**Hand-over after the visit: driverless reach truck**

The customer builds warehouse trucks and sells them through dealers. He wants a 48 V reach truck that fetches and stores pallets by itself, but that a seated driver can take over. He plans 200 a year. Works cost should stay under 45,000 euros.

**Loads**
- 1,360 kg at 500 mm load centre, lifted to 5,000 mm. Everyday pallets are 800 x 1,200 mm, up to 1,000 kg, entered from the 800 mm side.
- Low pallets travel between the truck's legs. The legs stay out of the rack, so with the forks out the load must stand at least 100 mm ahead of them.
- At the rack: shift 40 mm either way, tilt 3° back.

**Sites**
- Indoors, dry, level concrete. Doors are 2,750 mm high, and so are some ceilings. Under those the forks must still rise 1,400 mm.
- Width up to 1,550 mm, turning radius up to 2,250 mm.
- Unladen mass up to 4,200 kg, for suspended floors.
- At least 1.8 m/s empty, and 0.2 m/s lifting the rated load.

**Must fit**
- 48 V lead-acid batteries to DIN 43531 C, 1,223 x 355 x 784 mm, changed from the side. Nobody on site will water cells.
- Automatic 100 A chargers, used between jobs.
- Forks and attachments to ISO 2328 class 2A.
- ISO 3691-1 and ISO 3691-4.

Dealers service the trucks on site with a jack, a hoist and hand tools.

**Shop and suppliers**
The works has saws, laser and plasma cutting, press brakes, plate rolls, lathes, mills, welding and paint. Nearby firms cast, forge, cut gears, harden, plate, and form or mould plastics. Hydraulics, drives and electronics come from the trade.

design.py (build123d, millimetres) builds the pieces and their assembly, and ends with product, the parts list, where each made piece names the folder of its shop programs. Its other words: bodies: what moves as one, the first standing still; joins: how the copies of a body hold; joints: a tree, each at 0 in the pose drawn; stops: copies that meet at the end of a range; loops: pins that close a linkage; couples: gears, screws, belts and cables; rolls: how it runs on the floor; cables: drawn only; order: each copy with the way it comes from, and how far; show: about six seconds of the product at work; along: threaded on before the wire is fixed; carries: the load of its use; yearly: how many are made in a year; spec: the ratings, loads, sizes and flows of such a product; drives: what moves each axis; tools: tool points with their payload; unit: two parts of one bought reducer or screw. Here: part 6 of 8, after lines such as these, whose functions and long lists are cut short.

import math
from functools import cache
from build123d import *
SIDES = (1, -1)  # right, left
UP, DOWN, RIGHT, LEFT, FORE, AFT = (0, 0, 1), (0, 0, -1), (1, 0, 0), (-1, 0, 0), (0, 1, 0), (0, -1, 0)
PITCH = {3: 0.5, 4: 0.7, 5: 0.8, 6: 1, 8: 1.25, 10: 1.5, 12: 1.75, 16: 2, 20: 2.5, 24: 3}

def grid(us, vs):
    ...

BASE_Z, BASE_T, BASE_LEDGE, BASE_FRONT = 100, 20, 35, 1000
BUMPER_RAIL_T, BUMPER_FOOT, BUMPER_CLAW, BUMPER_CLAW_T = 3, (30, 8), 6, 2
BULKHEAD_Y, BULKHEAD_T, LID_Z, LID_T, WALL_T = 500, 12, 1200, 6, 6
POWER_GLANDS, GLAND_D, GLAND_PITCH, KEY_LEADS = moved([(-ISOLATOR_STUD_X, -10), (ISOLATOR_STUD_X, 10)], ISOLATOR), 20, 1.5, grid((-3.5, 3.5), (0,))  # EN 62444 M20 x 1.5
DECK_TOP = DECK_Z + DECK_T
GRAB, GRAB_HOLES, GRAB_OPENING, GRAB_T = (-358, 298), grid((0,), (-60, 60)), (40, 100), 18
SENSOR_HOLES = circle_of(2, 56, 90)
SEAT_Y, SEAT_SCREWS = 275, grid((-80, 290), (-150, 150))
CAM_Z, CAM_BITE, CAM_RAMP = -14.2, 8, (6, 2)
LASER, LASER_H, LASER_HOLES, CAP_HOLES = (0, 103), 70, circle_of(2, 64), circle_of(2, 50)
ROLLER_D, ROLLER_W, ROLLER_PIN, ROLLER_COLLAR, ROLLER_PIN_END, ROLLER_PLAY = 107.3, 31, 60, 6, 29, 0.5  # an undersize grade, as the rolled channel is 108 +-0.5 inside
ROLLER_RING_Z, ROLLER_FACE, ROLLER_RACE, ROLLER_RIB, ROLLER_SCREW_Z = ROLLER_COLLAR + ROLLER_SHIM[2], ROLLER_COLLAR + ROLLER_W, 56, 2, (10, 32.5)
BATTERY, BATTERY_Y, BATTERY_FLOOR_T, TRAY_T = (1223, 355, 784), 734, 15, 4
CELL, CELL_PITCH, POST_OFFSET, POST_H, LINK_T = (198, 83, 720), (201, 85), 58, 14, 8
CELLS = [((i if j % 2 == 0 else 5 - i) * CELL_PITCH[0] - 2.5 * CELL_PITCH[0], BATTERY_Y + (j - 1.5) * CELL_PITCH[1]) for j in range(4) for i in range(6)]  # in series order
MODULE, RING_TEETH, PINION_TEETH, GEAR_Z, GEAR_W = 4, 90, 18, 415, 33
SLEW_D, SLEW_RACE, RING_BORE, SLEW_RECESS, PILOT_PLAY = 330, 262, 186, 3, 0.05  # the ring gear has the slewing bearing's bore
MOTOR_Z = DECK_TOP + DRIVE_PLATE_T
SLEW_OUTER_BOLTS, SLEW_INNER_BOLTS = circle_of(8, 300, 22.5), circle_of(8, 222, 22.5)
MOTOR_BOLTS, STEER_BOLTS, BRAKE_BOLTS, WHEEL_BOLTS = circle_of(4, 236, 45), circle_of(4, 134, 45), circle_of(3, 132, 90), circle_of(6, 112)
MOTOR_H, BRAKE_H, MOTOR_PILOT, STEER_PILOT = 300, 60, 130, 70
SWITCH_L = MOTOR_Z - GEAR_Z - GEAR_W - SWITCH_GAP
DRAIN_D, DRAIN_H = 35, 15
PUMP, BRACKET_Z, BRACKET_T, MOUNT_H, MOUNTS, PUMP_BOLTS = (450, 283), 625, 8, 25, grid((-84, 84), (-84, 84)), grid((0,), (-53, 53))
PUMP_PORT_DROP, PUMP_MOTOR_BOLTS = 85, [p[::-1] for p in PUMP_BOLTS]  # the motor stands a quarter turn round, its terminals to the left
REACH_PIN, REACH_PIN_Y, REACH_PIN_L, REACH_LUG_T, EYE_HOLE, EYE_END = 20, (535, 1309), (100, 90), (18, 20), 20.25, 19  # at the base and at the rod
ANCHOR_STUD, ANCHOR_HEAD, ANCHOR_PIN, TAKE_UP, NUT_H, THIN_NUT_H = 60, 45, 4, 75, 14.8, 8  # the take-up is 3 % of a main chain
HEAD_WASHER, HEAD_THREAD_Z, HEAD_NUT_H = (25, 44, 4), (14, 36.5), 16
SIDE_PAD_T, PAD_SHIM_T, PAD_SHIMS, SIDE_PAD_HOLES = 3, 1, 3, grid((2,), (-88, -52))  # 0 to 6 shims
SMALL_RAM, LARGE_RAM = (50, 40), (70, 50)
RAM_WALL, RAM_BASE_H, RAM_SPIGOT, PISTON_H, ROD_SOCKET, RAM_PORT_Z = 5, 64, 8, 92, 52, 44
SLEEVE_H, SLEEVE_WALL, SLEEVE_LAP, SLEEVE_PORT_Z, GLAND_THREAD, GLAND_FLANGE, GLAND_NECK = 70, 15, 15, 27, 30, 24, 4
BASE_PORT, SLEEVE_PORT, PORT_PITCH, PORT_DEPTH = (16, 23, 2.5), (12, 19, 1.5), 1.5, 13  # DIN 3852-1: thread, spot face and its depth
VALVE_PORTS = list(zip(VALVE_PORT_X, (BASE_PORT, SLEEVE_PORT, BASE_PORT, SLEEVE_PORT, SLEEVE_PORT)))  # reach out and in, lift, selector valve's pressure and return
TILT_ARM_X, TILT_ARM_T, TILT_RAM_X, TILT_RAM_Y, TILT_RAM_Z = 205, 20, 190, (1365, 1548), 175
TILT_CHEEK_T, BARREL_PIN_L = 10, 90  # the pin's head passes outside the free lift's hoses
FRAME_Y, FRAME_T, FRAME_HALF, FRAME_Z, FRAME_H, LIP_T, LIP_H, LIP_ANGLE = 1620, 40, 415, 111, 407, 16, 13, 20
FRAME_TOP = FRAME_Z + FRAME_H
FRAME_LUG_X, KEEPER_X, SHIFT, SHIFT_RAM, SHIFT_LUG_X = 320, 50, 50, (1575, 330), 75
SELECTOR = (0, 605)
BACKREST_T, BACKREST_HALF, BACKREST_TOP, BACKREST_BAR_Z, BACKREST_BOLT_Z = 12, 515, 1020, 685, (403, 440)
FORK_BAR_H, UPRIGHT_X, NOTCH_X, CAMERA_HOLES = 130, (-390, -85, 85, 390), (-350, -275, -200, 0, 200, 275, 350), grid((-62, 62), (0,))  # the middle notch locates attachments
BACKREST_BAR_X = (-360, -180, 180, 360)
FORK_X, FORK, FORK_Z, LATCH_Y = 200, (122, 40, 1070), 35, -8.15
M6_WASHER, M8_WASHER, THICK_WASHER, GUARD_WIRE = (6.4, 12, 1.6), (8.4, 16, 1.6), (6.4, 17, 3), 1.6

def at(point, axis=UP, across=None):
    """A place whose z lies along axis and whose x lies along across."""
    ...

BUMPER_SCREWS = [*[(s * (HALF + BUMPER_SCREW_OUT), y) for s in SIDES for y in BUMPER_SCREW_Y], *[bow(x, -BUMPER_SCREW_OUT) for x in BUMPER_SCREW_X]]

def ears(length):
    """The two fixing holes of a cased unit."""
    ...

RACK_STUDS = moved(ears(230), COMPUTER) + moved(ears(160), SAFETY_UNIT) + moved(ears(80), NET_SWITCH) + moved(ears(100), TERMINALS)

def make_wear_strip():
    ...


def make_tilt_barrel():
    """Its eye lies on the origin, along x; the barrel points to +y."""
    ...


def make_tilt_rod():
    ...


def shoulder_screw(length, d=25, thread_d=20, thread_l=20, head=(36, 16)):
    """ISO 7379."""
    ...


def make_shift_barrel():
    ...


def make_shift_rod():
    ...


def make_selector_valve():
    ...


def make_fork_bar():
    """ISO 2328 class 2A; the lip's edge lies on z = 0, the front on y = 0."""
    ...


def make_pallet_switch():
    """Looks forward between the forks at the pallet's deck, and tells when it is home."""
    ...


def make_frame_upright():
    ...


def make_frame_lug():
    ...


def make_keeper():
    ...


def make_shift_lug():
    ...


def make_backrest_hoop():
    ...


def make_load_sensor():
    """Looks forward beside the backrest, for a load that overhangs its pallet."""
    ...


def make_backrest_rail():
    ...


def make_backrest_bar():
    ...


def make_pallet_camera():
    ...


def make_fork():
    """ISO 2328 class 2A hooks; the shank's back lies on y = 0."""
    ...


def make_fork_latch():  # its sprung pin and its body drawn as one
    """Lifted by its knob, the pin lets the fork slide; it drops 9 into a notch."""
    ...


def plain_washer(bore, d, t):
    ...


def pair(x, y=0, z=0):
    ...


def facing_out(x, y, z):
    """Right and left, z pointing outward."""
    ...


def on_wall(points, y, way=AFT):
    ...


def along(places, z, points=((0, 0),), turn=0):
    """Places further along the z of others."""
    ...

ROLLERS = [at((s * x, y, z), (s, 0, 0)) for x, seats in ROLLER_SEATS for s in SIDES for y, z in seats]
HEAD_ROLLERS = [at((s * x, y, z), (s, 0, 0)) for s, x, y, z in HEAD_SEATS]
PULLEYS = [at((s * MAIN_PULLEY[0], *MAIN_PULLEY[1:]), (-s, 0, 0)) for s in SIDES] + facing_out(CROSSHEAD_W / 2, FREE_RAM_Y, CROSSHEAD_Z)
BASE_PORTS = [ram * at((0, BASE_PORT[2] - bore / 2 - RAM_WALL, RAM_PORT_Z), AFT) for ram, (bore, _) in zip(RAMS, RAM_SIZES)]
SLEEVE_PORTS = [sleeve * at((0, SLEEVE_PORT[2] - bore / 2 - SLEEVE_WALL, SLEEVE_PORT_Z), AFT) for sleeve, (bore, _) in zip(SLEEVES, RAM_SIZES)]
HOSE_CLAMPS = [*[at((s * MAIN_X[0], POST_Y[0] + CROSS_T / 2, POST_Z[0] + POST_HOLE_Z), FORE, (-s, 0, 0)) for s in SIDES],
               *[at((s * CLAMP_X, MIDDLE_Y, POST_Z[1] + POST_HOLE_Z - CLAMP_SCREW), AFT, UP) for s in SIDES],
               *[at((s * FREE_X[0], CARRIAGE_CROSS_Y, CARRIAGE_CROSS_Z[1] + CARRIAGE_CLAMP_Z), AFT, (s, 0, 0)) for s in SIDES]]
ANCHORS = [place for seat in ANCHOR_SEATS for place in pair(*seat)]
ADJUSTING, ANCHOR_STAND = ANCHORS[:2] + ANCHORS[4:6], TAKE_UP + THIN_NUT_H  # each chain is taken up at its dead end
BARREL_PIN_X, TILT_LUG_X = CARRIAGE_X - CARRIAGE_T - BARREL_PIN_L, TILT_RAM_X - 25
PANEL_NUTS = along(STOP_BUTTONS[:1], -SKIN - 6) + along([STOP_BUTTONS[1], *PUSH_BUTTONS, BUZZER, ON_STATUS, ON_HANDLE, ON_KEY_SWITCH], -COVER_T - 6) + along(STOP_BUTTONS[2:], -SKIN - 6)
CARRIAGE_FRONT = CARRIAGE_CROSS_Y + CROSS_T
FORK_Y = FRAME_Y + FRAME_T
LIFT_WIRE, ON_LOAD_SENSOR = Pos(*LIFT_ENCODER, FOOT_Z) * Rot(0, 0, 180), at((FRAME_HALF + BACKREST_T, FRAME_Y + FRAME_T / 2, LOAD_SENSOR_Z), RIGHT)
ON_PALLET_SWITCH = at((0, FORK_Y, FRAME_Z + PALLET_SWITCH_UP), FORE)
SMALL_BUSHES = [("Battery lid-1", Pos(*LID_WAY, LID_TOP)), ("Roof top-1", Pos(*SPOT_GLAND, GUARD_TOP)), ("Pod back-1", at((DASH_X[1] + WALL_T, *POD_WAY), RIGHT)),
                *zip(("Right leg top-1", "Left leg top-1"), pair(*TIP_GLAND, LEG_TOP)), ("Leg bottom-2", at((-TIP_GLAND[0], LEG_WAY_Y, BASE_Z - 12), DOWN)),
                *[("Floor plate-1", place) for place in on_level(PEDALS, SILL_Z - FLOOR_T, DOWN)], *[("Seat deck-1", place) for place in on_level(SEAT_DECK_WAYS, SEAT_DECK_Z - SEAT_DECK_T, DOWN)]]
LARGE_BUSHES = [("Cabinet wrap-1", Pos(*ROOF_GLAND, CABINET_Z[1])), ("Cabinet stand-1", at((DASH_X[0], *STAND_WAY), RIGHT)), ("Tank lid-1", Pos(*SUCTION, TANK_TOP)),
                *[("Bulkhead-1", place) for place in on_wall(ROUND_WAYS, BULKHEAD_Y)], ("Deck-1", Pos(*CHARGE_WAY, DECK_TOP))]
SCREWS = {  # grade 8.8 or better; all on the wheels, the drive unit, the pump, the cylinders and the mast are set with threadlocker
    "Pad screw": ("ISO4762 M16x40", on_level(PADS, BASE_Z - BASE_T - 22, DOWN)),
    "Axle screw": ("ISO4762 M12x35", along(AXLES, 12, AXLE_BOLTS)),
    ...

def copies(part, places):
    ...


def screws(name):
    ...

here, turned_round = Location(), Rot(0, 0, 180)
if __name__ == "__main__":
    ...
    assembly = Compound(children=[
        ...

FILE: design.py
        here * make_wear_strip(),  # Wear strip-1
        *copies(make_tilt_barrel(), pair(TILT_RAM_X, TILT_RAM_Y[0], TILT_RAM_Z)),  # Tilt barrel
        *copies(make_tilt_rod(), pair(TILT_RAM_X, TILT_RAM_Y[1], TILT_RAM_Z)),  # Tilt rod
        *copies(shoulder_screw(BARREL_PIN_L), [at((s * BARREL_PIN_X, TILT_RAM_Y[0], TILT_RAM_Z), (-s, 0, 0)) for s in SIDES]),  # Barrel pin
        *copies(shoulder_screw(50), facing_out(TILT_ARM_X + TILT_ARM_T, TILT_RAM_Y[1], TILT_RAM_Z)),  # Rod pin
        at((-TILT_ARM_X, *SHIFT_RAM), RIGHT) * make_shift_barrel(),  # Shift barrel-1
        at((SHIFT_LUG_X, *SHIFT_RAM), RIGHT) * make_shift_rod(),  # Shift rod-1
        on_wall([SELECTOR], CARRIAGE_FRONT, FORE)[0] * make_selector_valve(),  # Selector valve-1
        *copies(make_fork_bar(), [Pos(0, FORK_Y, FRAME_TOP), Pos(0, FORK_Y, FRAME_Z) * Rot(0, 180, 0)]),  # Fork bar
        *copies(make_frame_upright(), [Pos(x, 0) for x in UPRIGHT_X]),  # Frame upright
        *copies(make_frame_lug(), pair(FRAME_LUG_X)),  # Frame lug
        *copies(make_keeper(), pair(KEEPER_X)),  # Keeper
        here * make_shift_lug(),  # Shift lug-1
        here * make_backrest_hoop(),  # Backrest hoop-1
        here * make_backrest_rail(),  # Backrest rail-1
        *copies(make_backrest_bar(), [Pos(x, 0) for x in BACKREST_BAR_X]),  # Backrest bar
        Pos(0, FRAME_Y + FRAME_T / 2, BACKREST_BAR_Z) * make_pallet_camera(),  # Pallet camera-1
        ON_LOAD_SENSOR * make_load_sensor(),  # Load sensor-1
        ON_PALLET_SWITCH * make_pallet_switch(),  # Pallet switch-1
        *copies(make_fork(), pair(FORK_X, FORK_Y)),  # Fork
        *copies(make_fork_latch(), pair(FORK_X, FORK_Y + LATCH_Y, FRAME_TOP + 30)),  # Fork latch
        *copies(plain_washer(*M6_WASHER), along(SCREWS["Dash screw"][1], -M6_WASHER[2])),  # Dash washer
        *copies(plain_washer(*M8_WASHER), along(SCREWS["Charging screw"][1] + SCREWS["Lug screw"][1], -M8_WASHER[2])),  # Charging washer
        *copies(plain_washer(*THICK_WASHER), along(SCREWS["Contact screw"][1], -THICK_WASHER[2])),  # Contact washer
        *screws("Pad screw"),  # Pad screw
        *screws("Axle screw"),  # Axle screw
        *screws("Wheel screw"),  # Wheel screw
        *screws("Ring screw"),  # Ring screw
        *screws("Slewing screw"),  # Slewing screw
        *screws("Rim screw"),  # Rim screw
        *screws("Motor screw"),  # Motor screw
        *screws("Brake screw"),  # Brake screw
        *screws("Encoder screw"),  # Encoder screw
        *screws("Steering screw"),  # Steering screw
        *screws("Pinion screw"),  # Pinion screw
        *screws("Drive plate screw"),  # Drive plate screw
        *screws("Fan screw"),  # Fan screw
        *screws("Fan bracket screw"),  # Fan bracket screw
        *screws("Tank screw"),  # Tank screw
        *screws("Filter screw"),  # Filter screw
        *screws("Pump screw"),  # Pump screw
        *screws("Mount screw"),  # Mount screw
        *screws("Valve screw"),  # Valve screw
        *screws("Controller screw"),  # Controller screw
        *screws("Controller plate screw"),  # Controller plate screw
        *screws("Deck screw"),  # Deck screw
        *screws("Plug screw"),  # Plug screw
        *screws("Draw-wire screw"),  # Draw-wire screw
        *screws("Floor screw"),  # Floor screw
        *screws("Pedal screw"),  # Pedal screw
        *screws("Kick panel screw"),  # Kick panel screw
        *screws("Seat box screw"),  # Seat box screw
        *screws("Seat deck screw"),  # Seat deck screw
        *screws("Seat screw"),  # Seat screw
        *screws("Trim screw"),  # Trim screw
        *screws("Cover screw"),  # Cover screw
        *screws("Door screw"),  # Door screw
        *screws("Door pin"),  # Door pin
        *screws("Battery stop screw"),  # Battery stop screw
        *screws("Lid screw"),  # Lid screw
        *screws("Console screw"),  # Console screw
        *screws("Dash screw"),  # Dash screw
        *screws("Pod screw"),  # Pod screw
        *screws("Steering sensor screw"),  # Steering sensor screw
        *screws("Shelf screw"),  # Shelf screw
        *screws("Cabinet screw"),  # Cabinet screw
        *screws("Board screw"),  # Board screw
        *screws("Screen screw"),  # Screen screw
        *screws("Hinge screw"),  # Hinge screw
        *screws("Cam screw"),  # Cam screw
        *screws("Pedestal screw"),  # Pedestal screw
        *screws("Laser screw"),  # Laser screw
        *screws("Cap screw"),  # Cap screw
        *screws("Lamp screw"),  # Lamp screw
        *screws("Charging screw"),  # Charging screw
        *screws("Contact screw"),  # Contact screw
        *screws("Rear scanner screw"),  # Rear scanner screw
        *screws("Tip scanner screw"),  # Tip scanner screw
        *screws("Tip tray screw"),  # Tip tray screw
        *screws("Piston screw"),  # Piston screw
        *screws("Lift base screw"),  # Lift base screw
        *screws("Free-lift screw"),  # Free-lift screw
        *screws("Rod screw"),  # Rod screw
        *screws("Crosshead screw"),  # Crosshead screw
        *screws("Stop screw"),  # Stop screw
        *screws("Foot screw"),  # Foot screw
        *screws("Hanger screw"),  # Hanger screw
        *screws("Pulley screw"),  # Pulley screw
        *screws("Clamp screw"),  # Clamp screw
        *screws("Arm screw"),  # Arm screw
        *screws("Wear strip screw"),  # Wear strip screw
        *screws("Shift screw"),  # Shift screw
        *screws("Selector screw"),  # Selector screw
        *screws("Backrest screw"),  # Backrest screw
        *screws("Camera screw"),  # Camera screw
        *screws("Grab bar screw"),  # Grab bar screw
        *screws("Manifold screw"),  # Manifold screw
        *screws("Load sensor screw"),  # Load sensor screw
        *screws("Bumper screw"),  # Bumper screw
        *screws("Roller bar screw"),  # Roller bar screw
        *screws("Isolator screw"),  # Isolator screw
        *screws("Switch box screw"),  # Switch box screw
        *screws("Side pad screw"),  # Side pad screw
        *screws("Lug screw"),  # Lug screw
        *screws("Drag end screw"),  # Drag end screw
        *screws("Chain guard screw"),  # Chain guard screw
        *screws("Carriage stop screw"),  # Carriage stop screw
        *screws("Stage stop screw"),  # Stage stop screw
        *screws("Pallet switch screw"),  # Pallet switch screw
    ])


# ---------------------------------------------------------------- The product
S355, S235, DC01, C45 = "structural steel S355", "mild steel S235", "steel DC01", "steel C45"
WHITE, ORANGE, BLACK, GREY, SLATE = "#ecedf0 paint", "#e8741c paint", "#1b1c1e paint", "#4a4c52 paint", "#565c70 paint"


def made(material, finish, *names, **more):
    return {name: {"folder": name.lower().replace(" ", "_").replace("-", "_"), "material": material, "finish": finish, **more} for name in names}


def bought(what, finish, material, parts, threads=()):
    """parts: the grams of each piece of one unit; the threads are the first piece's."""
    return {name: {"bought": what, "finish": finish, "material": material, "grams": grams, **({"threads": list(threads)} if threads and k == 0 else {})} for k, (name, grams) in enumerate(parts.items())}


def thread(d, points, z0, z1, male=False, pitch=None):
    return [{"male": male, "d": d, "pitch": pitch or PITCH[d], "from": [x, y, z0], "to": [x, y, z1]} for x, y in points]


AXIS = [(0, 0)]
PANEL_THREAD = thread(22, AXIS, 0, -22, True, 1)
PIECES = {
    **made(S355, WHITE, "Base plate", "Deck", "Battery floor", "Battery guide", "Leg web", "Reach track", "Leg skin", "Leg bottom", "Right leg top", "Left leg top"),
    **made(S235, WHITE, "Right shell", "Left shell", "Rear apron", "Roof band", "Post rib", "Roof top", "Roof side beam", "Roof cross beam", "Roof bar", "Step tread", "Cover frame", "Front wall", "Ledge", "Floor pillar", "Scanner seat",
           "Cabinet stand", "Dash pillar", "Pod spacer", "Rear hood"),
    **made(S355, SLATE, "Bulkhead", "Reach lug"),
    **made(S235, SLATE, "Step wall", "Kick panel", "Seat wall", "Hose tray"),
    **made(S235, "#9a9ca4 paint", "Roof plate"),
    **made(DC01, WHITE, "Motor cover"),
    **made(DC01, ORANGE, "Battery door", "Battery strip", "Cabinet wrap", "Cabinet back", "Cabinet front", "Cabinet floor", "Cabinet door", "Pedestal wrap", "Pedestal side"),
    **made(S235, ORANGE, "Cabinet hanger", "Pedestal foot", "Tip hood", "Tip tray"),
    **made("aluminium 6061-T6", "#b8481c paint", "Laser cap"),
    **made(DC01, GREY, "Console", "Console end", "Console vent", "Switch box", "Switch box side"),
    **made(DC01, BLACK, "Side trim", "Fan bracket", "Tank body", "Tank end", "Pod wall", "Pod top"),
    **made(S235, BLACK, "Battery lid", "Floor plate", "Seat deck", "Tank lid", "Pump bracket", "Battery tray", "Battery end", "Battery stop", "Pod back", "Chain guard"),
    **made(S235, BLACK, "Drain boss", threads=thread(16, AXIS, -DRAIN_H, 0, pitch=PORT_PITCH)),
    **made("rubber NBR", "black rubber", "Floor mat"),
    **made("ABS", "#141418 plastic", "Dashboard"),
    **made("acetal (POM)", "#16161c plastic", "Charging seat", "Charging spacer"),
    **made("acetal (POM)", "#1f8a6a plastic", "Charging plate"),
    **made("acetal (POM)", "white plastic", "Wear strip"),
    **made("copper", "copper", "Power contact", "Contact post", "Pilot contact"),
    **made("aluminium 6061-T6", "aluminium", "Controller plate"),
    **made("aluminium 6061-T6", "aluminium", "Rating plate"),
    **made("FR4", "green plastic", "Interface board"),
    **made(C45, "zinc steel", "Anti-tip pad", "Wheel spacer", "Wheel washer", "End washer", "Pulley", "Mast pulley"),
    **made("alloy steel 42CrMo4", "steel", "Stub axle", "Ring gear", "Steering pinion"),
    **made(S355, BLACK, "Wheel hub", "Drive rim", "Drive plate", "Reach base", "Small base", "Large base", "Reach stop", "Carriage stop", "Stage stop", "Crosshead", "Pulley axle"),
    **made(S355, BLACK, "Small sleeve", threads=thread(SMALL_RAM[0] + 6, AXIS, SLEEVE_H - GLAND_NECK, SLEEVE_H - GLAND_THREAD - 2, pitch=2)),
    **made(S355, BLACK, "Large sleeve", threads=thread(LARGE_RAM[0] + 6, AXIS, SLEEVE_H - GLAND_NECK, SLEEVE_H - GLAND_THREAD - 2, pitch=2)),
    **made("cast iron", "cast iron", "Small gland", threads=thread(SMALL_RAM[0] + 6, AXIS, -GLAND_NECK, -GLAND_THREAD, True, 2)),
    **made("cast iron", "cast iron", "Large gland", threads=thread(LARGE_RAM[0] + 6, AXIS, -GLAND_NECK, -GLAND_THREAD, True, 2)),
    **made("cast iron", "cast iron", "Small piston", "Large piston", "Small seal carrier", "Large seal carrier"),
    **made("hardened shaft steel", "chrome", "Reach rod", "Lift rod", "Free-lift rod", "Tilt shaft"),
    **made("phosphor bronze", "bronze", "Bush", "Side pad"),
    **made("stainless steel 304", "stainless steel", "Pad shim"),
    **made(S355, "#34373b paint", "Reach cheek", "Cheek rib", "Reach floor", "Reach tie", "Push plate"),
    **made(S235, "#34373b paint", "Drag bracket"),
    **made(S355, BLACK, "Mast foot", "Outer rail", "Outer tie", "Mast hanger", "Rail guard", "Head pad", "Head side", "Head brace", "Right stage rail", "Left stage rail", "Middle cross", "Middle tie", "Mast cap", "Pulley lug", "Head lug",
           "Foot cross", "Foot channel", "Foot channel end", "Foot gusset", "Inner cross", "Clamp post", "Anchor lug", "Free-lift foot", "Free-lift clamp", "Carriage side", "Carriage cross", "Carriage lug", "Tilt cheek", "Tilt arm", "Tilt beam", "Tilt lug", "Fork bar", "Frame upright", "Frame lug", "Keeper", "Shift lug"),
    **made(S235, BLACK, "Backrest hoop", "Backrest rail", "Backrest bar"),
    **bought("safety bumper edge 28 x 32 in its aluminium rail, bent to shape, 24 V", "black rubber", "rubber EPDM", {"Bumper edge": 2400}),
    **bought("safety bumper edge 28 x 32 in its aluminium rail, bent to shape, 24 V", BLACK, "aluminium 6063-T6", {"Bumper rail": 3200}, thread(6, BUMPER_SCREWS, BASE_Z - BASE_T, BASE_Z - BASE_T - BUMPER_FOOT[1])),
    **bought("roller bar 30 x 24 x 1200 with steel rollers, 1000 kg", "zinc steel", S235, {"Roller bar": 3000}),
    **bought("end bracket with strain relief for an energy chain 130 x 20, R65", "black plastic", "PA6-GF30", {"Drag end": 70}),
    **bought("polyurethane press-on tyre 285 x 100 x 225", "#7d7a62 plastic", "TPU", {"Load tyre": 2200}),
    **bought("polyurethane press-on tyre 285 x 100 x 225", BLACK, S355, {"Load tyre band": 3400}),
    **bought("polyurethane press-on tyre 343 x 130 x 267", "#c9834e plastic", "TPU", {"Drive tyre": 4600}),
    **bought("polyurethane press-on tyre 343 x 130 x 267", BLACK, S355, {"Drive tyre band": 5200}),
    **bought("ribbed plug for 60 x 60 tube", "white plastic", "TPE", {"Beam plug": 25}),
    **bought("rubber grommet for a 14 mm hole", "black rubber", "rubber EPDM", {"Small cable bush": 2}),
    **bought("rubber grommet for a 36 mm hole", "black rubber", "rubber EPDM", {"Large cable bush": 6}),
    **bought("rubber cable sleeve for a 24.5 mm hole, 62 long", "black rubber", "rubber EPDM", {"Beam sleeve": 14}),
    **bought("rubber cable sleeve for a 36 mm hole, 11 long", "black rubber", "rubber EPDM", {"Shelf sleeve": 8}),
    **bought("rubber edge trim, 355 long", "black rubber", "rubber EPDM", {"Hose liner": 15}),
    **bought("rubber edge trim, 215 long", "black rubber", "rubber EPDM", {"Loop liner": 9}),
    **bought("rubber edge trim, 265 long", "black rubber", "rubber EPDM", {"Deck liner": 16}),
    **bought("twin hose clamp, rubber-lined, 12 to 16 mm", "black plastic", "aluminium 6061-T6", {"Hose clamp": 55}),
    **bought("ball bearing 6209-2RS", "steel", "bearing steel 100Cr6", {"Wheel bearing inner": 170, "Wheel bearing outer": 240}),
    **bought("double-row ball bearing 3207-2RS", "steel", "bearing steel 100Cr6", {"Pulley bearing inner": 180, "Pulley bearing outer": 260}),
    **bought("sealed four-point slewing ball bearing 330 x 186 x 45", "steel", "alloy steel 42CrMo4", {"Slewing outer ring": 8400}, thread(10, SLEW_OUTER_BOLTS, DECK_TOP + SLEW_RECESS, DECK_TOP + SLEW_RECESS - 26)),
    **bought("sealed four-point slewing ball bearing 330 x 186 x 45", "steel", "alloy steel 42CrMo4", {"Slewing inner ring": 7600}),
    **bought("helical-bevel wheel gearbox 20:1, 1200 N m", BLACK, "ductile iron", {"Gearbox housing": 32000, "Gearbox input": 900, "Gearbox layshaft": 3900}, thread(10, SLEW_INNER_BOLTS, GEAR_Z, GEAR_Z - 24)),
    **bought("helical-bevel wheel gearbox 20:1, 1200 N m", "steel", "alloy steel 42CrMo4", {"Gearbox output": 12000}, thread(12, WHEEL_BOLTS, -20, -48)),
    **bought("AC traction motor 48 V 6.5 kW, 2300 rpm, 27 N m", "#2a2b2e paint", "mild steel S235", {"Traction stator": 33000, "Traction rotor": 14000}, thread(8, BRAKE_BOLTS, MOTOR_H, MOTOR_H - 20)),
    **bought("spring-applied brake 48 V 50 W, 60 N m", "zinc steel", "mild steel S235", {"Brake body": 5600, "Brake disc": 500}, thread(6, ears(70), BRAKE_H, BRAKE_H - 14)),
    **bought("two-channel motor encoder 10 to 30 V", "black plastic", "PA6-GF30", {"Motor encoder": 200}),
    **bought("steering servo motor 48 V 0.75 kW with absolute encoder and planetary gearbox 70:1", "steel", "steel C45", {"Steering shaft": 1200}, thread(8, AXIS, GEAR_Z + 0.5 - MOTOR_Z, GEAR_Z + 22.5 - MOTOR_Z)),
    **bought("steering servo motor 48 V 0.75 kW with absolute encoder and planetary gearbox 70:1", "aluminium", "aluminium A380", {"Steering motor": 9500}),
    **bought("two-channel Hall gear-tooth sensor M12 x 1, zero-speed, for module 2 to 5 at 0.5 to 2 mm, 24 V", "nickel", "brass C360", {"Tooth switch": 50}, thread(12, AXIS, 0, -SWITCH_L, True, 1)),
    **bought("fan 120 mm, 48 V 6 W", "black plastic", "PBT-GF30", {"Fan": 200}),
    **bought("rubber bobbin mount 40 x 25, M8 stud and socket", "black rubber", "rubber NR", {"Rubber mount": 80}, thread(8, AXIS, 0, -10, True) + thread(8, AXIS, MOUNT_H, MOUNT_H - 12)),
    **bought("AC pump motor 48 V 8.6 kW", "#2a2b2e paint", "mild steel S235", {"Pump motor": 46000}, thread(10, PUMP_MOTOR_BOLTS, 0, 22)),
    **bought("gear pump 14 cm3, 200 bar", "aluminium", "aluminium A380", {"Gear pump": 3600}),
    **bought("tank-top return filter 60 l/min with side inlet and down pipe", "aluminium", "aluminium A380", {"Return filter": 950}),
    **bought("filler breather with raised neck, strainer and dipstick", "red plastic", "PA6", {"Filler cap": 300}),
    **bought("drain plug DIN 908 M16 x 1.5 with captive seal", "zinc steel", "free-cutting steel 11SMnPb30", {"Drain plug": 30}, thread(16, AXIS, 0, -12, True, PORT_PITCH)),
    **bought("proportional valve block 24 V with 180 bar main relief, 120 bar lift relief, lift pressure sensor, lift seat valve and reach counterbalance valve", "zinc steel", "ductile iron", {"Valve block": 10500},
             [t for x, (d, _, _) in VALVE_PORTS for t in thread(d, [(x, 0)], 0, PORT_DEPTH + 2, pitch=PORT_PITCH)]),
    **bought("selector valve 24 V for tilt and side shift, with 140 bar relief, load-holding checks and position inputs", "zinc steel", "aluminium 6061-T6", {"Selector valve": 2200}),
    **bought("AC motor controller 48 V 450 A with key input and precharge circuit", "black plastic", "aluminium A380", {"Motor controller": 3000}),
    **bought("steering servo controller 48 V 50 A, fused, with key input and precharge circuit", "aluminium", "aluminium A380", {"Steering controller": 600}),
    **bought("contactor 48 V 400 A with mirror contact, 24 V 12 W coil", "black plastic", "PBT-GF30", {"Main contactor": 700}),
    **bought("fuse 400 A in holder", "white plastic", "PBT-GF30", {"Main fuse": 200}),
    **bought("contactor 48 V 150 A, 24 V coil", "black plastic", "PBT-GF30", {"Charging contactor": 450}),
    **bought("fuse 125 A in holder", "white plastic", "PBT-GF30", {"Charging fuse": 200}),
    **bought("isolated converter 48 V to 24 V, 500 W, fused, with enable input", "aluminium", "aluminium A380", {"Converter": 1200}),
    **bought("CAN safety input and output module 24 V", "black plastic", "PA6-GF30", {"Chassis module": 500}),
    **bought("horn 24 V 1.5 A", "zinc steel", "steel DC01", {"Horn": 250}),
    **bought("sealed gel traction cell 2 V 480 Ah, 4 PzV", "#3a3c40 plastic", "PP", {"Cell": 35000}, thread(10, grid((-POST_OFFSET, POST_OFFSET), (0,)), CELL[2] + POST_H, CELL[2])),
    **bought("insulated cell link 70 mm2", "#1f9d8a plastic", "copper", {"Cell link": 130}),
    **bought("insulated pole screw M10 x 20, head moulded over in PP", "black plastic", "stainless steel 304", {"Pole screw": 28}, thread(10, AXIS, 0, -20, True)),
    **bought("cable gland M20 x 1.5, IP68, for a 14 mm cable", "grey plastic", "PA6", {"Power gland": 10}, thread(GLAND_D, AXIS, 0, -LID_T, True, GLAND_PITCH)),
    **bought("cable gland M20 x 1.5, IP68, for two 5 mm cables", "grey plastic", "PA6", {"Key gland": 12}, thread(GLAND_D, AXIS, 0, -LID_T, True, GLAND_PITCH)),
    **bought("battery plug and socket 48 V 350 A", "grey plastic", "PC", {"Battery plug": 500}),
    **bought("battery isolator switch 48 V 500 A, lockable, sealed and ignition-protected to ISO 8846", "red plastic", "PBT-GF30", {"Battery isolator": 600}),
    **bought("key switch 22 mm, 60 V 16 A, sealed IP67", "black plastic", "PA6", {"Key switch": 60}, PANEL_THREAD),
    **bought("forklift seat with seat switch", "#17161f plastic", "PVC", {"Seat": 11000}, thread(8, SEAT_SCREWS, 0, 16)),
    **bought("bow handle 140 mm", BLACK, "aluminium 6063-T6", {"Grab bar": 230}, thread(6, GRAB_HOLES, 0, -12)),
    **bought("laser distance sensor 24 V 2 W", "#3a3d40 plastic", "PC", {"Load sensor": 150}),
    **bought("photoelectric proximity switch 24 V 1 W", "#3a3d40 plastic", "PC", {"Pallet switch": 70}),
    **bought("four-way manifold block G3/8", "zinc steel", "mild steel S235", {"Lift manifold": 1100}),
    **bought("Hall-effect pedal unit 24 V", "black plastic", "PA6-GF30", {"Pedal": 600}),
    **bought("fingertip lever unit, four levers, 24 V", "black plastic", "PA6-GF30", {"Lever unit": 600}),
    **bought("steering input unit 24 V with friction and hand wheel", "#1c1c20 plastic", "PA6-GF30", {"Steering sensor": 600, "Steering wheel": 350}, thread(5, SENSOR_HOLES, 0, -12)),
    **bought("emergency stop switch 22 mm, two contacts", "#8e1620 plastic", "PA6", {"Stop button": 70}, PANEL_THREAD),
    **bought("lit push button 22 mm, 24 V", "#3a1418 plastic", "PA6", {"Push button": 40}, PANEL_THREAD),
    **bought("buzzer 22 mm, 24 V", "#c8551a plastic", "PA6", {"Buzzer": 30}, PANEL_THREAD),
    **bought("panel nut M22 x 1", "black plastic", "PA6-GF30", {"Panel nut": 4}, thread(22, AXIS, 0, 6, pitch=1)),
    **bought("touch screen 15 inch, 24 V 20 W", "black plastic", "aluminium A380", {"Touch screen": 2600}),
    **bought("touch screen 15 inch, 24 V 20 W", "#4f86c6 plastic", "glass", {"Screen glass": 350}),

    **bought("lever handle lock with detent", "chrome", "zinc", {"Door handle": 160}, thread(22, AXIS, 0, -14, True, 1)),
    **bought("lever handle lock with detent", "chrome", "zinc", {"Door lever": 70}, thread(5, AXIS, CAM_Z - 2.8, CAM_Z + 9.2)),
    **bought("cranked lock cam 60 mm", "zinc steel", "steel DC01", {"Door cam": 35}),
    **bought("enclosure hinge 94 mm with 90 degree stop", BLACK, "zinc", {"Door hinge": 190, "Hinge leaf": 120}),
    **bought("fanless industrial computer 24 V 60 W with radio", "aluminium", "aluminium 6063-T6", {"Computer": 2800}),
    **bought("safety controller 24 V, PL d", "yellow plastic", "PC", {"Safety controller": 600}),
    **bought("Ethernet switch 24 V, eight ports", "#2c4a7a paint", "steel DC01", {"Network switch": 400}),
    **bought("distribution block 24 V 20 A, four fused ways", "grey plastic", "PA6", {"Terminal block": 200}),
    **bought("navigation laser scanner 24 V 10 W", "#5a2418 plastic", "aluminium A380", {"Navigation laser": 800}, thread(5, LASER_HOLES, 0, 12) + thread(4, CAP_HOLES, LASER_H, LASER_H - 9)),
    **bought("status lamp 24 V 3 W", "#2a1214 plastic", "PC", {"Status lamp": 80}, PANEL_THREAD),
    **bought("blue spot lamp 24 V 10 W", "#2c1478 paint", "aluminium A380", {"Spot lamp": 500}),
    **bought("blue spot lamp 24 V 10 W", "#d8dcff plastic", "PC", {"Spot lens": 50}),
    **bought("dome aerial 2.4 and 5 GHz", "black plastic", "ASA", {"Aerial": 250}, thread(16, AXIS, 0, -14, True)),
    **bought("safety laser scanner 24 V 4 W", "black plastic", "aluminium A380", {"Scanner": 300}),
    **bought("3D pallet camera 24 V 8 W", "#6b6e74 paint", "aluminium A380", {"Pallet camera": 350}),
    **bought("draw-wire encoder 24 V for 5.5 m, with deflection pulley and end switches", "aluminium", "aluminium A380", {"Draw-wire encoder": 750}),
    **bought("polyurethane piston seal 50 x 42 x 7", "blue plastic", "TPU", {"Small piston seal": 5}),
    **bought("polyurethane rod seal 40 x 48 x 6", "blue plastic", "TPU", {"Small rod seal": 4}),
    **bought("polyurethane piston seal 70 x 60 x 7", "blue plastic", "TPU", {"Large piston seal": 9}),
    **bought("polyurethane rod seal 50 x 58 x 6", "blue plastic", "TPU", {"Large rod seal": 5}),
    **bought("polyurethane rod wiper 40 x 48 x 5", "blue plastic", "TPU", {"Small wiper": 4}),
    **bought("polyurethane rod wiper 50 x 58 x 5", "blue plastic", "TPU", {"Large wiper": 5}),
    **bought("honed cylinder tube EN 10305-1 E355, 60 x 50 H8, cut to 625, ends turned", BLACK, S355, {"Reach barrel": 4200}),
    **bought("honed cylinder tube EN 10305-1 E355, 60 x 50 H8, cut to 1775, ends turned", BLACK, S355, {"Lift barrel": 12000}),
    **bought("honed cylinder tube EN 10305-1 E355, 80 x 70 H8, cut to 875, ends turned", BLACK, S355, {"Free-lift barrel": 8050}),
    **bought("split piston guide ring ISO 10766 50 x 45 x 9.5", "brown plastic", "phenolic laminate", {"Small guide ring": 4.5}),
    **bought("split piston guide ring ISO 10766 70 x 65 x 9.5", "brown plastic", "phenolic laminate", {"Large guide ring": 6.5}),
    **bought("sealing washer DIN 7603 A 16 x 22", "copper", "copper", {"Sealing washer": 2.3}),
    **bought("stud fitting 12L, M16 x 1.5, with swivel elbow and hose nut", "zinc steel", "free-cutting steel 11SMnPb30", {"Reach fitting": 120}, thread(16, AXIS, 0, -12, True, PORT_PITCH)),
    **bought("stud fitting 12L, M16 x 1.5, with swivel elbow and hose nut", "zinc steel", "free-cutting steel 11SMnPb30", {"Large elbow": 120}, thread(16, AXIS, 0, -12, True, PORT_PITCH)),
    **bought("stud fitting 8L, M12 x 1.5, with swivel elbow and hose nut", "zinc steel", "free-cutting steel 11SMnPb30", {"Small elbow": 75}, thread(12, AXIS, 0, -9, True, PORT_PITCH)),
    **bought("stud fitting 8L, M12 x 1.5, with swivel elbow and hose nut", "zinc steel", "free-cutting steel 11SMnPb30", {"Return fitting": 75}, thread(12, AXIS, 0, -9, True, PORT_PITCH)),
    **bought("hose-burst valve 28 l/min in a stud fitting 12L, M16 x 1.5, with swivel elbow and hose nut", "zinc steel", "free-cutting steel 11SMnPb30", {"Burst valve": 130}, thread(16, AXIS, 0, -12, True, PORT_PITCH)),
    **bought("hose-burst valve 50 l/min in a stud fitting 12L, M16 x 1.5, with swivel elbow and hose nut", "zinc steel", "free-cutting steel 11SMnPb30", {"Free-lift burst valve": 130}, thread(16, AXIS, 0, -12, True, PORT_PITCH)),
    **bought("sintered breather plug M12 x 1.5", "brass", "brass C360", {"Breather": 20}, thread(12, AXIS, 0, -9, True, PORT_PITCH)),
    **bought("combined roller bearing 107.3 x 31, undersize grade, set by shims, on a weld-on pivot", "steel", S355, {"Roller pin": 410}, thread(20, AXIS, ROLLER_PIN_END, ROLLER_COLLAR)),
    **bought("combined roller bearing 107.3 x 31, undersize grade, set by shims, on a weld-on pivot", "steel", "alloy steel 42CrMo4", {"Roller cap": 325}, thread(20, AXIS, *ROLLER_SCREW_Z[::-1], True)),
    **bought("combined roller bearing 107.3 x 31, undersize grade, set by shims, on a weld-on pivot", "steel", "bearing steel 100Cr6", {"Roller": 1520}),
    **bought("shim rings DIN 988 45 x 55, a pack of 3 mm in 0.2, 0.5 and 1", "steel", "spring steel", {"Roller shim": 18}),  # the pack is drawn as one ring
    **bought("stud-type track roller bearing NUKRE 52 with eccentric collar", "steel", "bearing steel 100Cr6", {"Head stud": 270, "Head roller": 220}, thread(20, AXIS, *HEAD_THREAD_Z, True, 1.5)),
    **bought("hardened washer ISO 7089 24, 300 HV", "zinc steel", C45, {"Head washer": 32}),
    **bought("hexagon nut DIN 934 M20 x 1.5", "zinc steel", "bolt steel 23MnB4", {"Head nut": 60}, thread(20, AXIS, 0, HEAD_NUT_H, pitch=1.5)),
    **bought("hydraulic cylinder 50 / 30 x 35, 200 bar, with position sensor", BLACK, "structural steel S355", {"Tilt barrel": 2600}),
    **bought("hydraulic cylinder 50 / 30 x 35, 200 bar, with position sensor", "chrome", "steel C45", {"Tilt rod": 950}),
    **bought("hydraulic cylinder 50 / 25 x 100, 200 bar, with position sensor", BLACK, "structural steel S355", {"Shift barrel": 2400}, thread(12, AXIS, 0, 24)),
    **bought("hydraulic cylinder 50 / 25 x 100, 200 bar, with position sensor", "chrome", "steel C45", {"Shift rod": 930}, thread(12, AXIS, 0, -22)),
    **bought("shoulder screw ISO 7379 25 x 90, M20", "blackened steel", "alloy steel 42CrMo4", {"Barrel pin": 510}, thread(20, AXIS, -BARREL_PIN_L, -BARREL_PIN_L - 20, True)),
    **bought("shoulder screw ISO 7379 25 x 50, M20", "blackened steel", "alloy steel 42CrMo4", {"Rod pin": 360}, thread(20, AXIS, -50, -70, True)),
    **bought("shoulder screw ISO 7379 20 x 100, M16", "blackened steel", "alloy steel 42CrMo4", {"Base pin": 350}, thread(16, AXIS, -REACH_PIN_L[0], -REACH_PIN_L[0] - 22, True)),
    **bought("shoulder screw ISO 7379 20 x 90, M16", "blackened steel", "alloy steel 42CrMo4", {"Push pin": 325}, thread(16, AXIS, -REACH_PIN_L[1], -REACH_PIN_L[1] - 22, True)),
    **bought("grease nipple DIN 71412 A M6 x 1", "zinc steel", "free-cutting steel 11SMnPb30", {"Grease nipple": 3}, thread(6, AXIS, 0, -5.5, True)),
    **bought("forged fork ISO 2328 2A, 40 x 122 x 1070, with tip sensor", "#26272a paint", "alloy steel 42CrMo4", {"Fork": 52000}, thread(20, [(0, LATCH_Y)], FRAME_TOP + 30, FRAME_TOP, pitch=1.5)),
    **bought("sprung indexing plunger M20 x 1.5, pin 16", "zinc steel", "free-cutting steel 11SMnPb30", {"Fork latch": 150}, thread(20, AXIS, 0, -29, True, 1.5)),
    **bought("leaf chain anchor bolt M16 x 60 for LH1234", "zinc steel", "alloy steel 42CrMo4", {"Chain anchor": 265}, thread(16, AXIS, 0, -ANCHOR_STUD, True)),
    **bought("leaf chain anchor bolt M16 x 143 for LH1234", "zinc steel", "alloy steel 42CrMo4", {"Adjusting anchor": 395}, thread(16, AXIS, ANCHOR_STAND, -ANCHOR_STUD, True)),
    **bought("spring pin ISO 8752 4 x 24", "blackened steel", "spring steel", {"Anchor pin": 1.5}),
    "Standoff": {"bought": "STANDOFF M3x10"},
    "Small gland ring": {"bought": "ORING 52x3", "material": "rubber NBR"},
    "Large gland ring": {"bought": "ORING 72x3", "material": "rubber NBR"},
    "Door nut": {"bought": "CLINCH M6"},
    "Isolator nut": {"bought": "CLINCH M6"},
    "Hinge nut": {"bought": "CLINCH M6"},
    "Screen nut": {"bought": "CLINCH M4"},
    "Rack stud": {"bought": "STUD M6x16"},
    "Rack nut": {"bought": "ISO7040 M6"},
    "Anchor nut": {"bought": "ISO4032 M16"},
    "Anchor lock nut": {"bought": "ISO4035 M16"},
    "Pin nut": {"bought": "ISO7040 M16"},
    "Dash washer": {"bought": "ISO7089 M6"},
    "Charging washer": {"bought": "ISO7089 M8"},
    **bought("heavy washer DIN 7349 for M6", "zinc steel", S235, {"Contact washer": 4.6}),
    **bought("finger guard for a 120 mm fan", "zinc steel", S235, {"Fan guard": 40}),
    **{name: {"bought": size} for name, (size, _) in SCREWS.items()},
}


def n(name, *numbers):
    return [f"{name}-{k}" for k in numbers or (1,)]


def every(name, count=None, first=1):
    return n(name, *range(first, first + (count or len(SCREWS[name][1]))))


def one_of(*names):
    return [f"{name}-1" for name in names]


def two_of(*names):
    return [f"{name}-{k}" for name in names for k in (1, 2)]


def join(kind, host, *others):
    return [[host, other, kind] for other in others]


def weld(host, *others):
    return join("weld", host, *others)


def z_of(place):
    return [round(v, 4) for v in place.z_axis.direction]


def put(names, way=UP, travel=150, **more):
    return {"put": [names] if isinstance(names, str) else names, "from": list(way), "travel": travel, **more}


def carry(names, *moves):
    return {"put": [names] if isinstance(names, str) else names, "path": [list(m) for m in moves]}


def both_sides(name, travel=150, inward=False, first=1):
    return [put(f"{name}-{first + k}", (-s if inward else s, 0, 0), travel) for k, s in enumerate(SIDES)]


def group(name, *steps):
    return {"group": name, "steps": list(steps)}


def first(*names):
    return {"put": list(names)}


def screw_in(name, *numbers, by=()):
    """One step for each direction; by: the further moves that lead out of the truck."""
    size, places = SCREWS[name]
    ways = {}
    for k in numbers or range(1, len(places) + 1):
        ways.setdefault(tuple(z_of(places[k - 1])), []).append(f"{name}-{k}")
    length = float(size.split("x")[1]) + 5
    return [carry(names, Vector(way) * length, *by) if by else put(names, way, length) for way, names in ways.items()]


def rise(height):
    return [(0, 0, height)]


def rollers_in(start):
    """All four pivots are welded on before the first roller goes on; the shims are chosen to the measured widths of both frames."""
    return [*[put(every(part, 2, k), z_of(ROLLERS[k - 1]), 35) for part in ("Roller pin", "Roller shim") for k in (start, start + 2)],
            *[put([f"Roller-{k}", f"Roller cap-{k}"], z_of(ROLLERS[k - 1]), 35) for k in range(start, start + 4)]]


def pivots(start):
    return [c for part in ("Roller pin", "Roller shim", "Roller cap") for c in every(part, 4, start)]


def pad_shims(k):
    return every("Pad shim", PAD_SHIMS, PAD_SHIMS * (k - 1) + 1)


def head_guides(*numbers):
    return [c for k in numbers for c in (*[f"{part}-{k}" for part in ("Head lug", "Head stud", "Head washer", "Head nut", "Side pad")], *pad_shims(k), *n("Side pad screw", 2 * k - 1, 2 * k))]


def head_guide_in(k):
    out = z_of(HEAD_ROLLERS[k - 1])
    inward = [-v for v in out]
    return [*[put(part, inward, 20) for part in (*pad_shims(k), f"Side pad-{k}")], *screw_in("Side pad screw", 2 * k - 1, 2 * k),
            put(f"Head washer-{k}", inward, 20), put([f"Head stud-{k}", f"Head roller-{k}"], inward, 50), put(f"Head nut-{k}", out, 20)]


ANCHOR_BOLTS = [*two_of("Adjusting anchor", "Chain anchor"), *n("Adjusting anchor", 3, 4), *n("Chain anchor", 3, 4)]
TOP_NUTS = dict(zip((1, 2, 5, 6), every("Anchor lock nut", 4, len(ANCHORS) + 1)))
PULLEY_COPIES = two_of("Mast pulley", "Pulley")


def anchors(*numbers):
    return [*[ANCHOR_BOLTS[k - 1] for k in numbers], *[TOP_NUTS[k] for k in numbers if k in TOP_NUTS], *[c for part in ("Anchor nut", "Anchor lock nut", "Anchor pin") for c in n(part, *numbers)]]


def anchors_in(*numbers):
    with_nut = [group(f"anchor {k}", first(ANCHOR_BOLTS[k - 1]), put(TOP_NUTS[k], DOWN, 70)) for k in numbers if k in TOP_NUTS]
    return [*with_nut, *[put(f"@anchor {k}" if k in TOP_NUTS else ANCHOR_BOLTS[k - 1], UP, 70) for k in numbers],
            put(n("Anchor nut", *numbers), DOWN, 40), put(n("Anchor lock nut", *numbers), DOWN, 25), *[put(f"Anchor pin-{k}", RIGHT if k % 2 else LEFT, 22) for k in numbers]]


def bushes_in(*hosts):
    return [put(f"{size} cable bush-{k}", z_of(place), 12) for size, bushes in (("Small", SMALL_BUSHES), ("Large", LARGE_BUSHES)) for k, (name, place) in enumerate(bushes, 1) if name in hosts]


def nut_on(k, travel=30):
    return put(f"Panel nut-{k}", [-v for v in z_of(PANEL_NUTS[k - 1])], travel)


def cylinder(name, size, k, barrel, rod, screw_number, way, length, eye=False):
    """Builds one cylinder on the bench; a rod with an eye takes its gland before its piston."""
    back = [-v for v in way]
    gland = group(f"{name} gland", first(f"{size} gland-{k}"), put(f"{size} rod seal-{k}", way, 30), put(f"{size} wiper-{k}", way, 30), put(f"{size} gland ring-{k}", back, 40))
    piston = [put(f"{size} piston-{k}", back, ROD_SOCKET + 20), *[put(part, back, 30) for part in rams(size, k, "guide ring", "seal carrier", "piston seal")],
              put(f"Sealing washer-{screw_number}", back, 30), *screw_in("Piston screw", screw_number)]
    inside = ([group(f"{name} rod", first(rod), gland, put(f"@{name} gland", back, length), *piston), put(f"@{name} rod", way, length)] if eye else
              [group(f"{name} rod", first(rod), *piston), put(f"@{name} rod", way, length), gland, put(f"@{name} gland", way, 450)])
    return group(name, first(barrel), put(rams(size, k, "base"), back, 30), put(f"{size} sleeve-{k}", way, 30), *inside, *(fittings_in(k) if eye else ()))


def fittings_in(k):
    names = ("Reach fitting-1", "Return fitting-1") if k == 1 else ([*two_of("Burst valve"), "Free-lift burst valve-1"][k - 2], f"Breather-{k - 1}")
    return [put(name, z_of(ports[k - 1]), 30) for name, ports in zip(names, (BASE_PORTS, SLEEVE_PORTS))]


def clamps_in(*numbers):
    return [put(n("Hose clamp", *numbers), z_of(HOSE_CLAMPS[numbers[0] - 1]), 30), *screw_in("Clamp screw", *numbers)]


def side_door(name, k, *nuts):
    return [group(f"{name.lower()} {k}", first(f"{name}-{k}"), put(n("Door nut", *nuts), AFT, 10)), put(f"@{name.lower()} {k}", (SIDES[k - 1], 0, 0))]


def load_wheel(k, way):
    back, inboard, outboard = [-v for v in way], 2 * k - 1, 2 * k
    return [put(f"Stub axle-{k}", way, 40), *screw_in("Axle screw", *range(4 * k - 3, 4 * k + 1)),
            group(f"load wheel {k}", first(f"Wheel hub-{k}"), put([f"Load tyre-{k}", f"Load tyre band-{k}"], way, 120), put([f"Wheel bearing inner-{inboard}", f"Wheel bearing outer-{inboard}"], back, 40), put(f"Wheel spacer-{k}", way, 80),
                  put([f"Wheel bearing inner-{outboard}", f"Wheel bearing outer-{outboard}"], way, 40)),
            put(f"@load wheel {k}", way), put(f"Wheel washer-{k}", way, 30), *screw_in("Wheel screw", k)]


def pulley_in(k):
    way = z_of(PULLEYS[k - 1])
    out = [(0, 0, -300), (0, 700, 0)] if k < 3 else rise(200)
    return [group(f"pulley {k}", first(PULLEY_COPIES[k - 1]), put([f"Pulley bearing inner-{k}", f"Pulley bearing outer-{k}"], way, 70)),
            carry(f"@pulley {k}", Vector(way) * 40, *out), carry(f"End washer-{k}", Vector(way) * 60, *out), carry(f"Pulley screw-{k}", Vector(way) * 80, *out)]


def rams(size, k, *names):
    """The first of the small cylinders, the reach's, has a base of its own."""
    return [("Reach base-1" if k == 1 else f"Small base-{k - 1}") if (size, name) == ("Small", "base") else f"{size} {name}-{k}" for name in names]


FIXED, MOVING = ("base", "sleeve", "gland", "rod seal", "wiper", "gland ring"), ("piston", "guide ring", "piston seal", "seal carrier")
STAGES = ("reach carriage", "middle stage", "inner stage", "carriage")
BODIES = {
    "chassis": ["Base plate-1"],
    "steered unit": [*one_of("Gearbox housing", "Ring gear", "Slewing inner ring"), *every("Ring screw")],
    "drive wheel": [*one_of("Gearbox output", "Drive rim", "Drive tyre", "Drive tyre band"), *every("Rim screw")],
    "layshaft": ["Gearbox layshaft-1"],
    "traction rotor": one_of("Traction rotor", "Gearbox input", "Brake disc"),
    "steering pinion": [*one_of("Steering shaft", "Steering pinion", "Pinion screw"), "End washer-5"],
    **{f"{side} wheel": [f"Wheel hub-{k}", f"Load tyre-{k}", f"Load tyre band-{k}", *every("Wheel bearing outer", 2, 2 * k - 1)] for k, side in ((1, "right"), (2, "left"))},
    "hand wheel": ["Steering wheel-1"],
    "cabinet door": [*one_of("Cabinet door", "Touch screen", "Screen glass", "Buzzer", "Door handle"), "Stop button-2", *every("Push button", 3), *n("Panel nut", 2, 3, 4, 5, 6, 8), *every("Screen screw"), *every("Screen nut", 4),
                     *two_of("Hinge leaf", "Hinge nut"), *n("Hinge screw", 1, 3)],
    "door lock": one_of("Door lever", "Door cam", "Cam screw"),
    "reach carriage": [*one_of("Reach floor", "Reach tie", "Drag bracket", "Rating plate", "Reach rod", "Push pin", "Piston screw", "Sealing washer", "Mast foot", "Head brace", "Lift manifold"), *every("Manifold screw"), *rams("Small", 1, *MOVING),
                       "Pin nut-2", "Drag end-2", *n("Drag end screw", 3, 4), *anchors(1, 2), *head_guides(1, 2),
                       *two_of("Reach cheek", "Cheek rib", "Outer rail", "Outer tie", "Mast hanger", "Rail guard", "Head side", "Lift barrel", "Push plate"), *every("Head pad", 4), *pivots(1), *every("Foot screw"), *every("Hanger screw"),
                       *rams("Small", 2, *FIXED), *rams("Small", 3, *FIXED), *two_of("Lift base screw", "Burst valve", "Breather", "Clamp post", "Hose clamp", "Clamp screw"), "Draw-wire encoder-2", *n("Draw-wire screw", 3, 4)],
    "middle stage": [*one_of("Right stage rail", "Left stage rail", "Middle cross", "Middle tie", "Mast cap"), *two_of("Pulley lug", "Lift rod", "Pulley bearing inner", "Pulley axle", "End washer", "Pulley screw", "Stage stop"),
                     *rams("Small", 2, *MOVING), *rams("Small", 3, *MOVING), *n("Piston screw", 2, 3), *n("Sealing washer", 2, 3), *every("Rod screw"), *every("Stage stop screw"), *pivots(5), *head_guides(3, 4)],
    "inner stage": ["Right stage rail-2", "Left stage rail-2", *two_of("Inner cross", "Anchor lug", "Carriage stop", "Foot gusset", "Foot channel end"), "Free-lift burst valve-1", "Breather-3", *[c for part in ("Clamp post", "Hose clamp", "Clamp screw") for c in n(part, 3, 4)],
                    *one_of("Foot cross", "Foot channel", "Free-lift foot", "Free-lift clamp", "Free-lift barrel", "Free-lift screw"), *rams("Large", 1, *FIXED),
                    *every("Carriage stop screw"), *anchors(3, 4, 5, 6), *pivots(9)],
    "crosshead": [*one_of("Crosshead", "Crosshead screw", "Free-lift rod", "Chain guard"), *every("Chain guard screw"), *rams("Large", 1, *MOVING), "Piston screw-4", "Sealing washer-4",
                  *[c for part in ("Pulley bearing inner", "Pulley axle", "End washer", "Pulley screw") for c in n(part, 3, 4)]],
    "carriage": [*two_of("Carriage side", "Carriage cross", "Carriage lug", "Tilt cheek", "Bush", "Barrel pin", "Selector screw", "Grease nipple"), "Selector valve-1", *n("Hose clamp", 5, 6), *n("Clamp screw", 5, 6), *anchors(7, 8), *pivots(13)],
    "tilt frame": [*one_of("Tilt shaft", "Tilt beam", "Wear strip", "Shift barrel", "Shift screw"), *two_of("Tilt arm", "Tilt lug", "Arm screw", "Rod pin"), *every("Wear strip screw")],
    "fork frame": [*two_of("Fork bar", "Frame lug", "Keeper", "Fork", "Fork latch", "Camera screw"), *every("Frame upright", 4), *n("Bush", 3, 4), *one_of("Shift lug", "Shift rod", "Backrest hoop", "Backrest rail", "Pallet camera", "Load sensor"), "Shift screw-2",
                   *every("Backrest bar", 4), *every("Backrest screw"), *every("Load sensor screw"), *n("Grease nipple", 3, 4), "Pallet switch-1", *every("Pallet switch screw")],
    **{f"tilt {part} {k}": [f"Tilt {part}-{k}"] for k in (1, 2) for part in ("barrel", "rod")},
    **{f"pulley {k}": [pulley, f"Pulley bearing outer-{k}"] for k, pulley in enumerate(PULLEY_COPIES, 1)},
    **{f"roller {k}": [f"Roller-{k}"] for k in range(1, 17)},
    **{f"head roller {k}": [f"Head roller-{k}"] for k in range(1, 5)},
}

JOINS = [  # MAG welds: fillets, and butt welds where two plates meet edge to edge
    *weld("Base plate-1", "Bulkhead-1", "Right shell-1", "Left shell-1", "Rear apron-1", *two_of("Leg web")),
    *weld("Bulkhead-1", *one_of("Right shell", "Left shell", "Deck", "Battery floor", "Hose tray"), *two_of("Leg web", "Reach lug")),
    *weld("Right shell-1", *one_of("Rear apron", "Roof band", "Deck", "Post rib", "Roof plate", "Front wall", "Ledge", "Scanner seat", "Roof top"), "Ledge-3"),
    *weld("Left shell-1", *one_of("Rear apron", "Roof band", "Deck", "Roof plate", "Front wall", "Step tread", "Roof top"), "Post rib-2", "Ledge-2", "Scanner seat-2"),
    *weld("Rear apron-1", "Cover frame-1", "Deck-1"), *weld("Step tread-1", "Step wall-1"), *weld("Deck-1", *every("Floor pillar", 4)),
    *weld("Battery floor-1", *two_of("Battery guide"), "Front wall-1"), *weld("Roof plate-1", *two_of("Roof side beam", "Roof cross beam"), *every("Roof bar", 4)),
    *[j for k, top in ((1, "Right leg top-1"), (2, "Left leg top-1")) for j in (*weld(f"Leg web-{k}", f"Reach track-{k}", f"Leg bottom-{k}"), *weld(f"Leg skin-{k}", f"Leg bottom-{k}", top), *weld(top, f"Reach track-{k}"))],
    *join("glue", "Floor plate-1", "Floor mat-1"), *join("glue", "Reach cheek-1", "Rating plate-1"),
    *[j for k in (1, 2) for j in join("press", f"Wheel hub-{k}", f"Load tyre band-{k}", *every("Wheel bearing outer", 2, 2 * k - 1))], *join("press", "Drive rim-1", "Drive tyre band-1"),
    *[[host, f"{size} cable bush-{k}", "press"] for size, bushes in (("Small", SMALL_BUSHES), ("Large", LARGE_BUSHES)) for k, (host, _) in enumerate(bushes, 1)], *[[f"Roof side beam-{k}", f"Beam plug-{k}", "press"] for k in (1, 2)],
    *[[pulley, f"Pulley bearing outer-{k}", "press"] for k, pulley in enumerate(PULLEY_COPIES, 1)], *[[bolt, f"Anchor pin-{k}", "press"] for k, bolt in enumerate(ANCHOR_BOLTS, 1)],
    *[[f"Power contact-{k}", f"Contact post-{k}", "braze"] for k in (1, 2)],
    *weld("Tank body-1", "Tank body-2"), *[j for half in two_of("Tank body") for j in weld(half, *two_of("Tank end"), "Tank lid-1", "Drain boss-1")], *weld("Tank lid-1", "Pump bracket-1"),
    *weld("Battery tray-1", "Battery tray-2"), *[j for k in (1, 2) for j in (*weld(f"Battery tray-{k}", *two_of("Battery end")), *join("rests", f"Battery tray-{k}", *every("Roller bar", 2, k)))],
    *[[f"Cell-{k}", f"Battery tray-{1 if y < BATTERY_Y else 2}", "rests"] for k, (_, y) in enumerate(CELLS, 1)],
    *join("press", "Bulkhead-1", "Hose liner-1", "Loop liner-1"), *join("press", "Deck-1", "Deck liner-1"), *join("press", "Roof cross beam-1", "Beam sleeve-1"),
    *join("press", "Cabinet stand-1", "Shelf sleeve-1"),
    *[j for host, first_nut in (("Battery door-1", 1), ("Battery strip-1", 3), ("Battery door-2", 5), ("Battery strip-2", 7)) for j in join("press", host, *every("Door nut", 2, first_nut))],
    *join("press", "Cabinet door-1", *two_of("Hinge nut"), *every("Screen nut", 4)), *join("press", "Cabinet front-1", *n("Hinge nut", 3, 4)), *join("press", "Cabinet back-1", *every("Rack stud", len(RACK_STUDS))),
    *[j for k, host in enumerate([*two_of("Reach cheek"), "Right stage rail-1", "Left stage rail-1", "Right stage rail-2", "Left stage rail-2", *two_of("Carriage side")]) for j in weld(host, *every("Roller pin", 2, 2 * k + 1))],
    *[[host, f"Pulley axle-{k}", "weld"] for k, host in enumerate([*two_of("Pulley lug"), "Crosshead-1", "Crosshead-1"], 1)], *weld("Outer tie-1", *two_of("Clamp post")), *weld("Foot cross-1", *n("Clamp post", 3, 4)),
    *weld("Switch box-1", *two_of("Switch box side")), *join("press", "Switch box-1", *two_of("Isolator nut")),
    *weld("Console-1", *one_of("Console end", "Console vent")), *weld("Pod top-1", "Pod wall-1", "Pod back-1"), *weld("Seat deck-1", "Seat wall-1"), *weld("Cabinet stand-1", *every("Dash pillar", 4), *every("Pod spacer", 4)),
    *weld("Cabinet wrap-1", *one_of("Cabinet back", "Cabinet front", "Cabinet floor", "Cabinet hanger")), *join("press", "Cabinet back-1", *every("Standoff", 4)),
    *weld("Pedestal wrap-1", "Pedestal foot-1", *two_of("Pedestal side")), *[[f"Tip tray-{k}", f"Tip hood-{k}", "weld"] for k in (1, 2)],
    *[j for barrel, size, k in (("Reach barrel-1", "Small", 1), ("Lift barrel-1", "Small", 2), ("Lift barrel-2", "Small", 3), ("Free-lift barrel-1", "Large", 1)) for j in weld(barrel, *rams(size, k, "base", "sleeve"))],
    *weld("Reach floor-1", *two_of("Reach cheek", "Push plate"), "Drag bracket-1"), *weld("Reach tie-1", *two_of("Reach cheek")), *weld("Reach cheek-1", "Cheek rib-1"), *weld("Reach cheek-2", "Cheek rib-2"),
    *[j for k in (1, 2) for j in (*weld(f"Outer rail-{k}", "Mast foot-1", *two_of("Outer tie"), f"Mast hanger-{k}", f"Rail guard-{k}", *every("Head pad", 2, 2 * k - 1)), *weld(f"Head side-{k}", *every("Head pad", 2, 2 * k - 1), "Head brace-1"))],
    *weld("Head brace-1", "Outer tie-2"), *[[rail, f"Head lug-{k}", "weld"] for k, rail in enumerate(two_of("Outer rail") + one_of("Right stage rail", "Left stage rail"), 1)],
    *[j for rail in ("Right stage rail", "Left stage rail") for j in (*weld(f"{rail}-1", *one_of("Middle cross", "Middle tie", "Mast cap")), *weld(f"{rail}-2", "Foot cross-1", *two_of("Inner cross")))],
    *weld("Mast cap-1", *two_of("Pulley lug")), *weld("Foot cross-1", *two_of("Anchor lug", "Foot gusset", "Foot channel end"), "Free-lift foot-1", "Foot channel-1"),
    *weld("Foot channel-1", *two_of("Foot channel end")), *weld("Free-lift foot-1", *two_of("Foot gusset")), *weld("Inner cross-1", "Free-lift clamp-1"),
    *weld("Carriage cross-1", *two_of("Carriage side", "Carriage lug", "Tilt cheek")), *weld("Carriage cross-2", *two_of("Carriage side")),
    *weld("Tilt beam-1", *two_of("Tilt arm", "Tilt lug")),
    *weld("Fork bar-1", *every("Frame upright", 4), *two_of("Frame lug")), *weld("Fork bar-2", *every("Frame upright", 4), *two_of("Keeper")), *weld("Frame upright-3", "Shift lug-1"),
    *[[host, bush, "press"] for host, bush in zip(two_of("Carriage side", "Frame lug"), every("Bush", 4))],
    *weld("Backrest hoop-1", "Backrest rail-1", *every("Backrest bar", 4)), *weld("Backrest rail-1", *every("Backrest bar", 4)),
]


def joint(name, kind, on, moves, point, axis, reach=None, **more):
    return {"name": name, "type": kind, "on": on, "moves": moves, "at": list(point), "axis": list(axis), **({"range": list(reach)} if reach else {}), **more}


CLEAR_OF_LEGS = {"free lift": 150}  # an interlock in the controller, which also frees both lower down once the mast is fully out
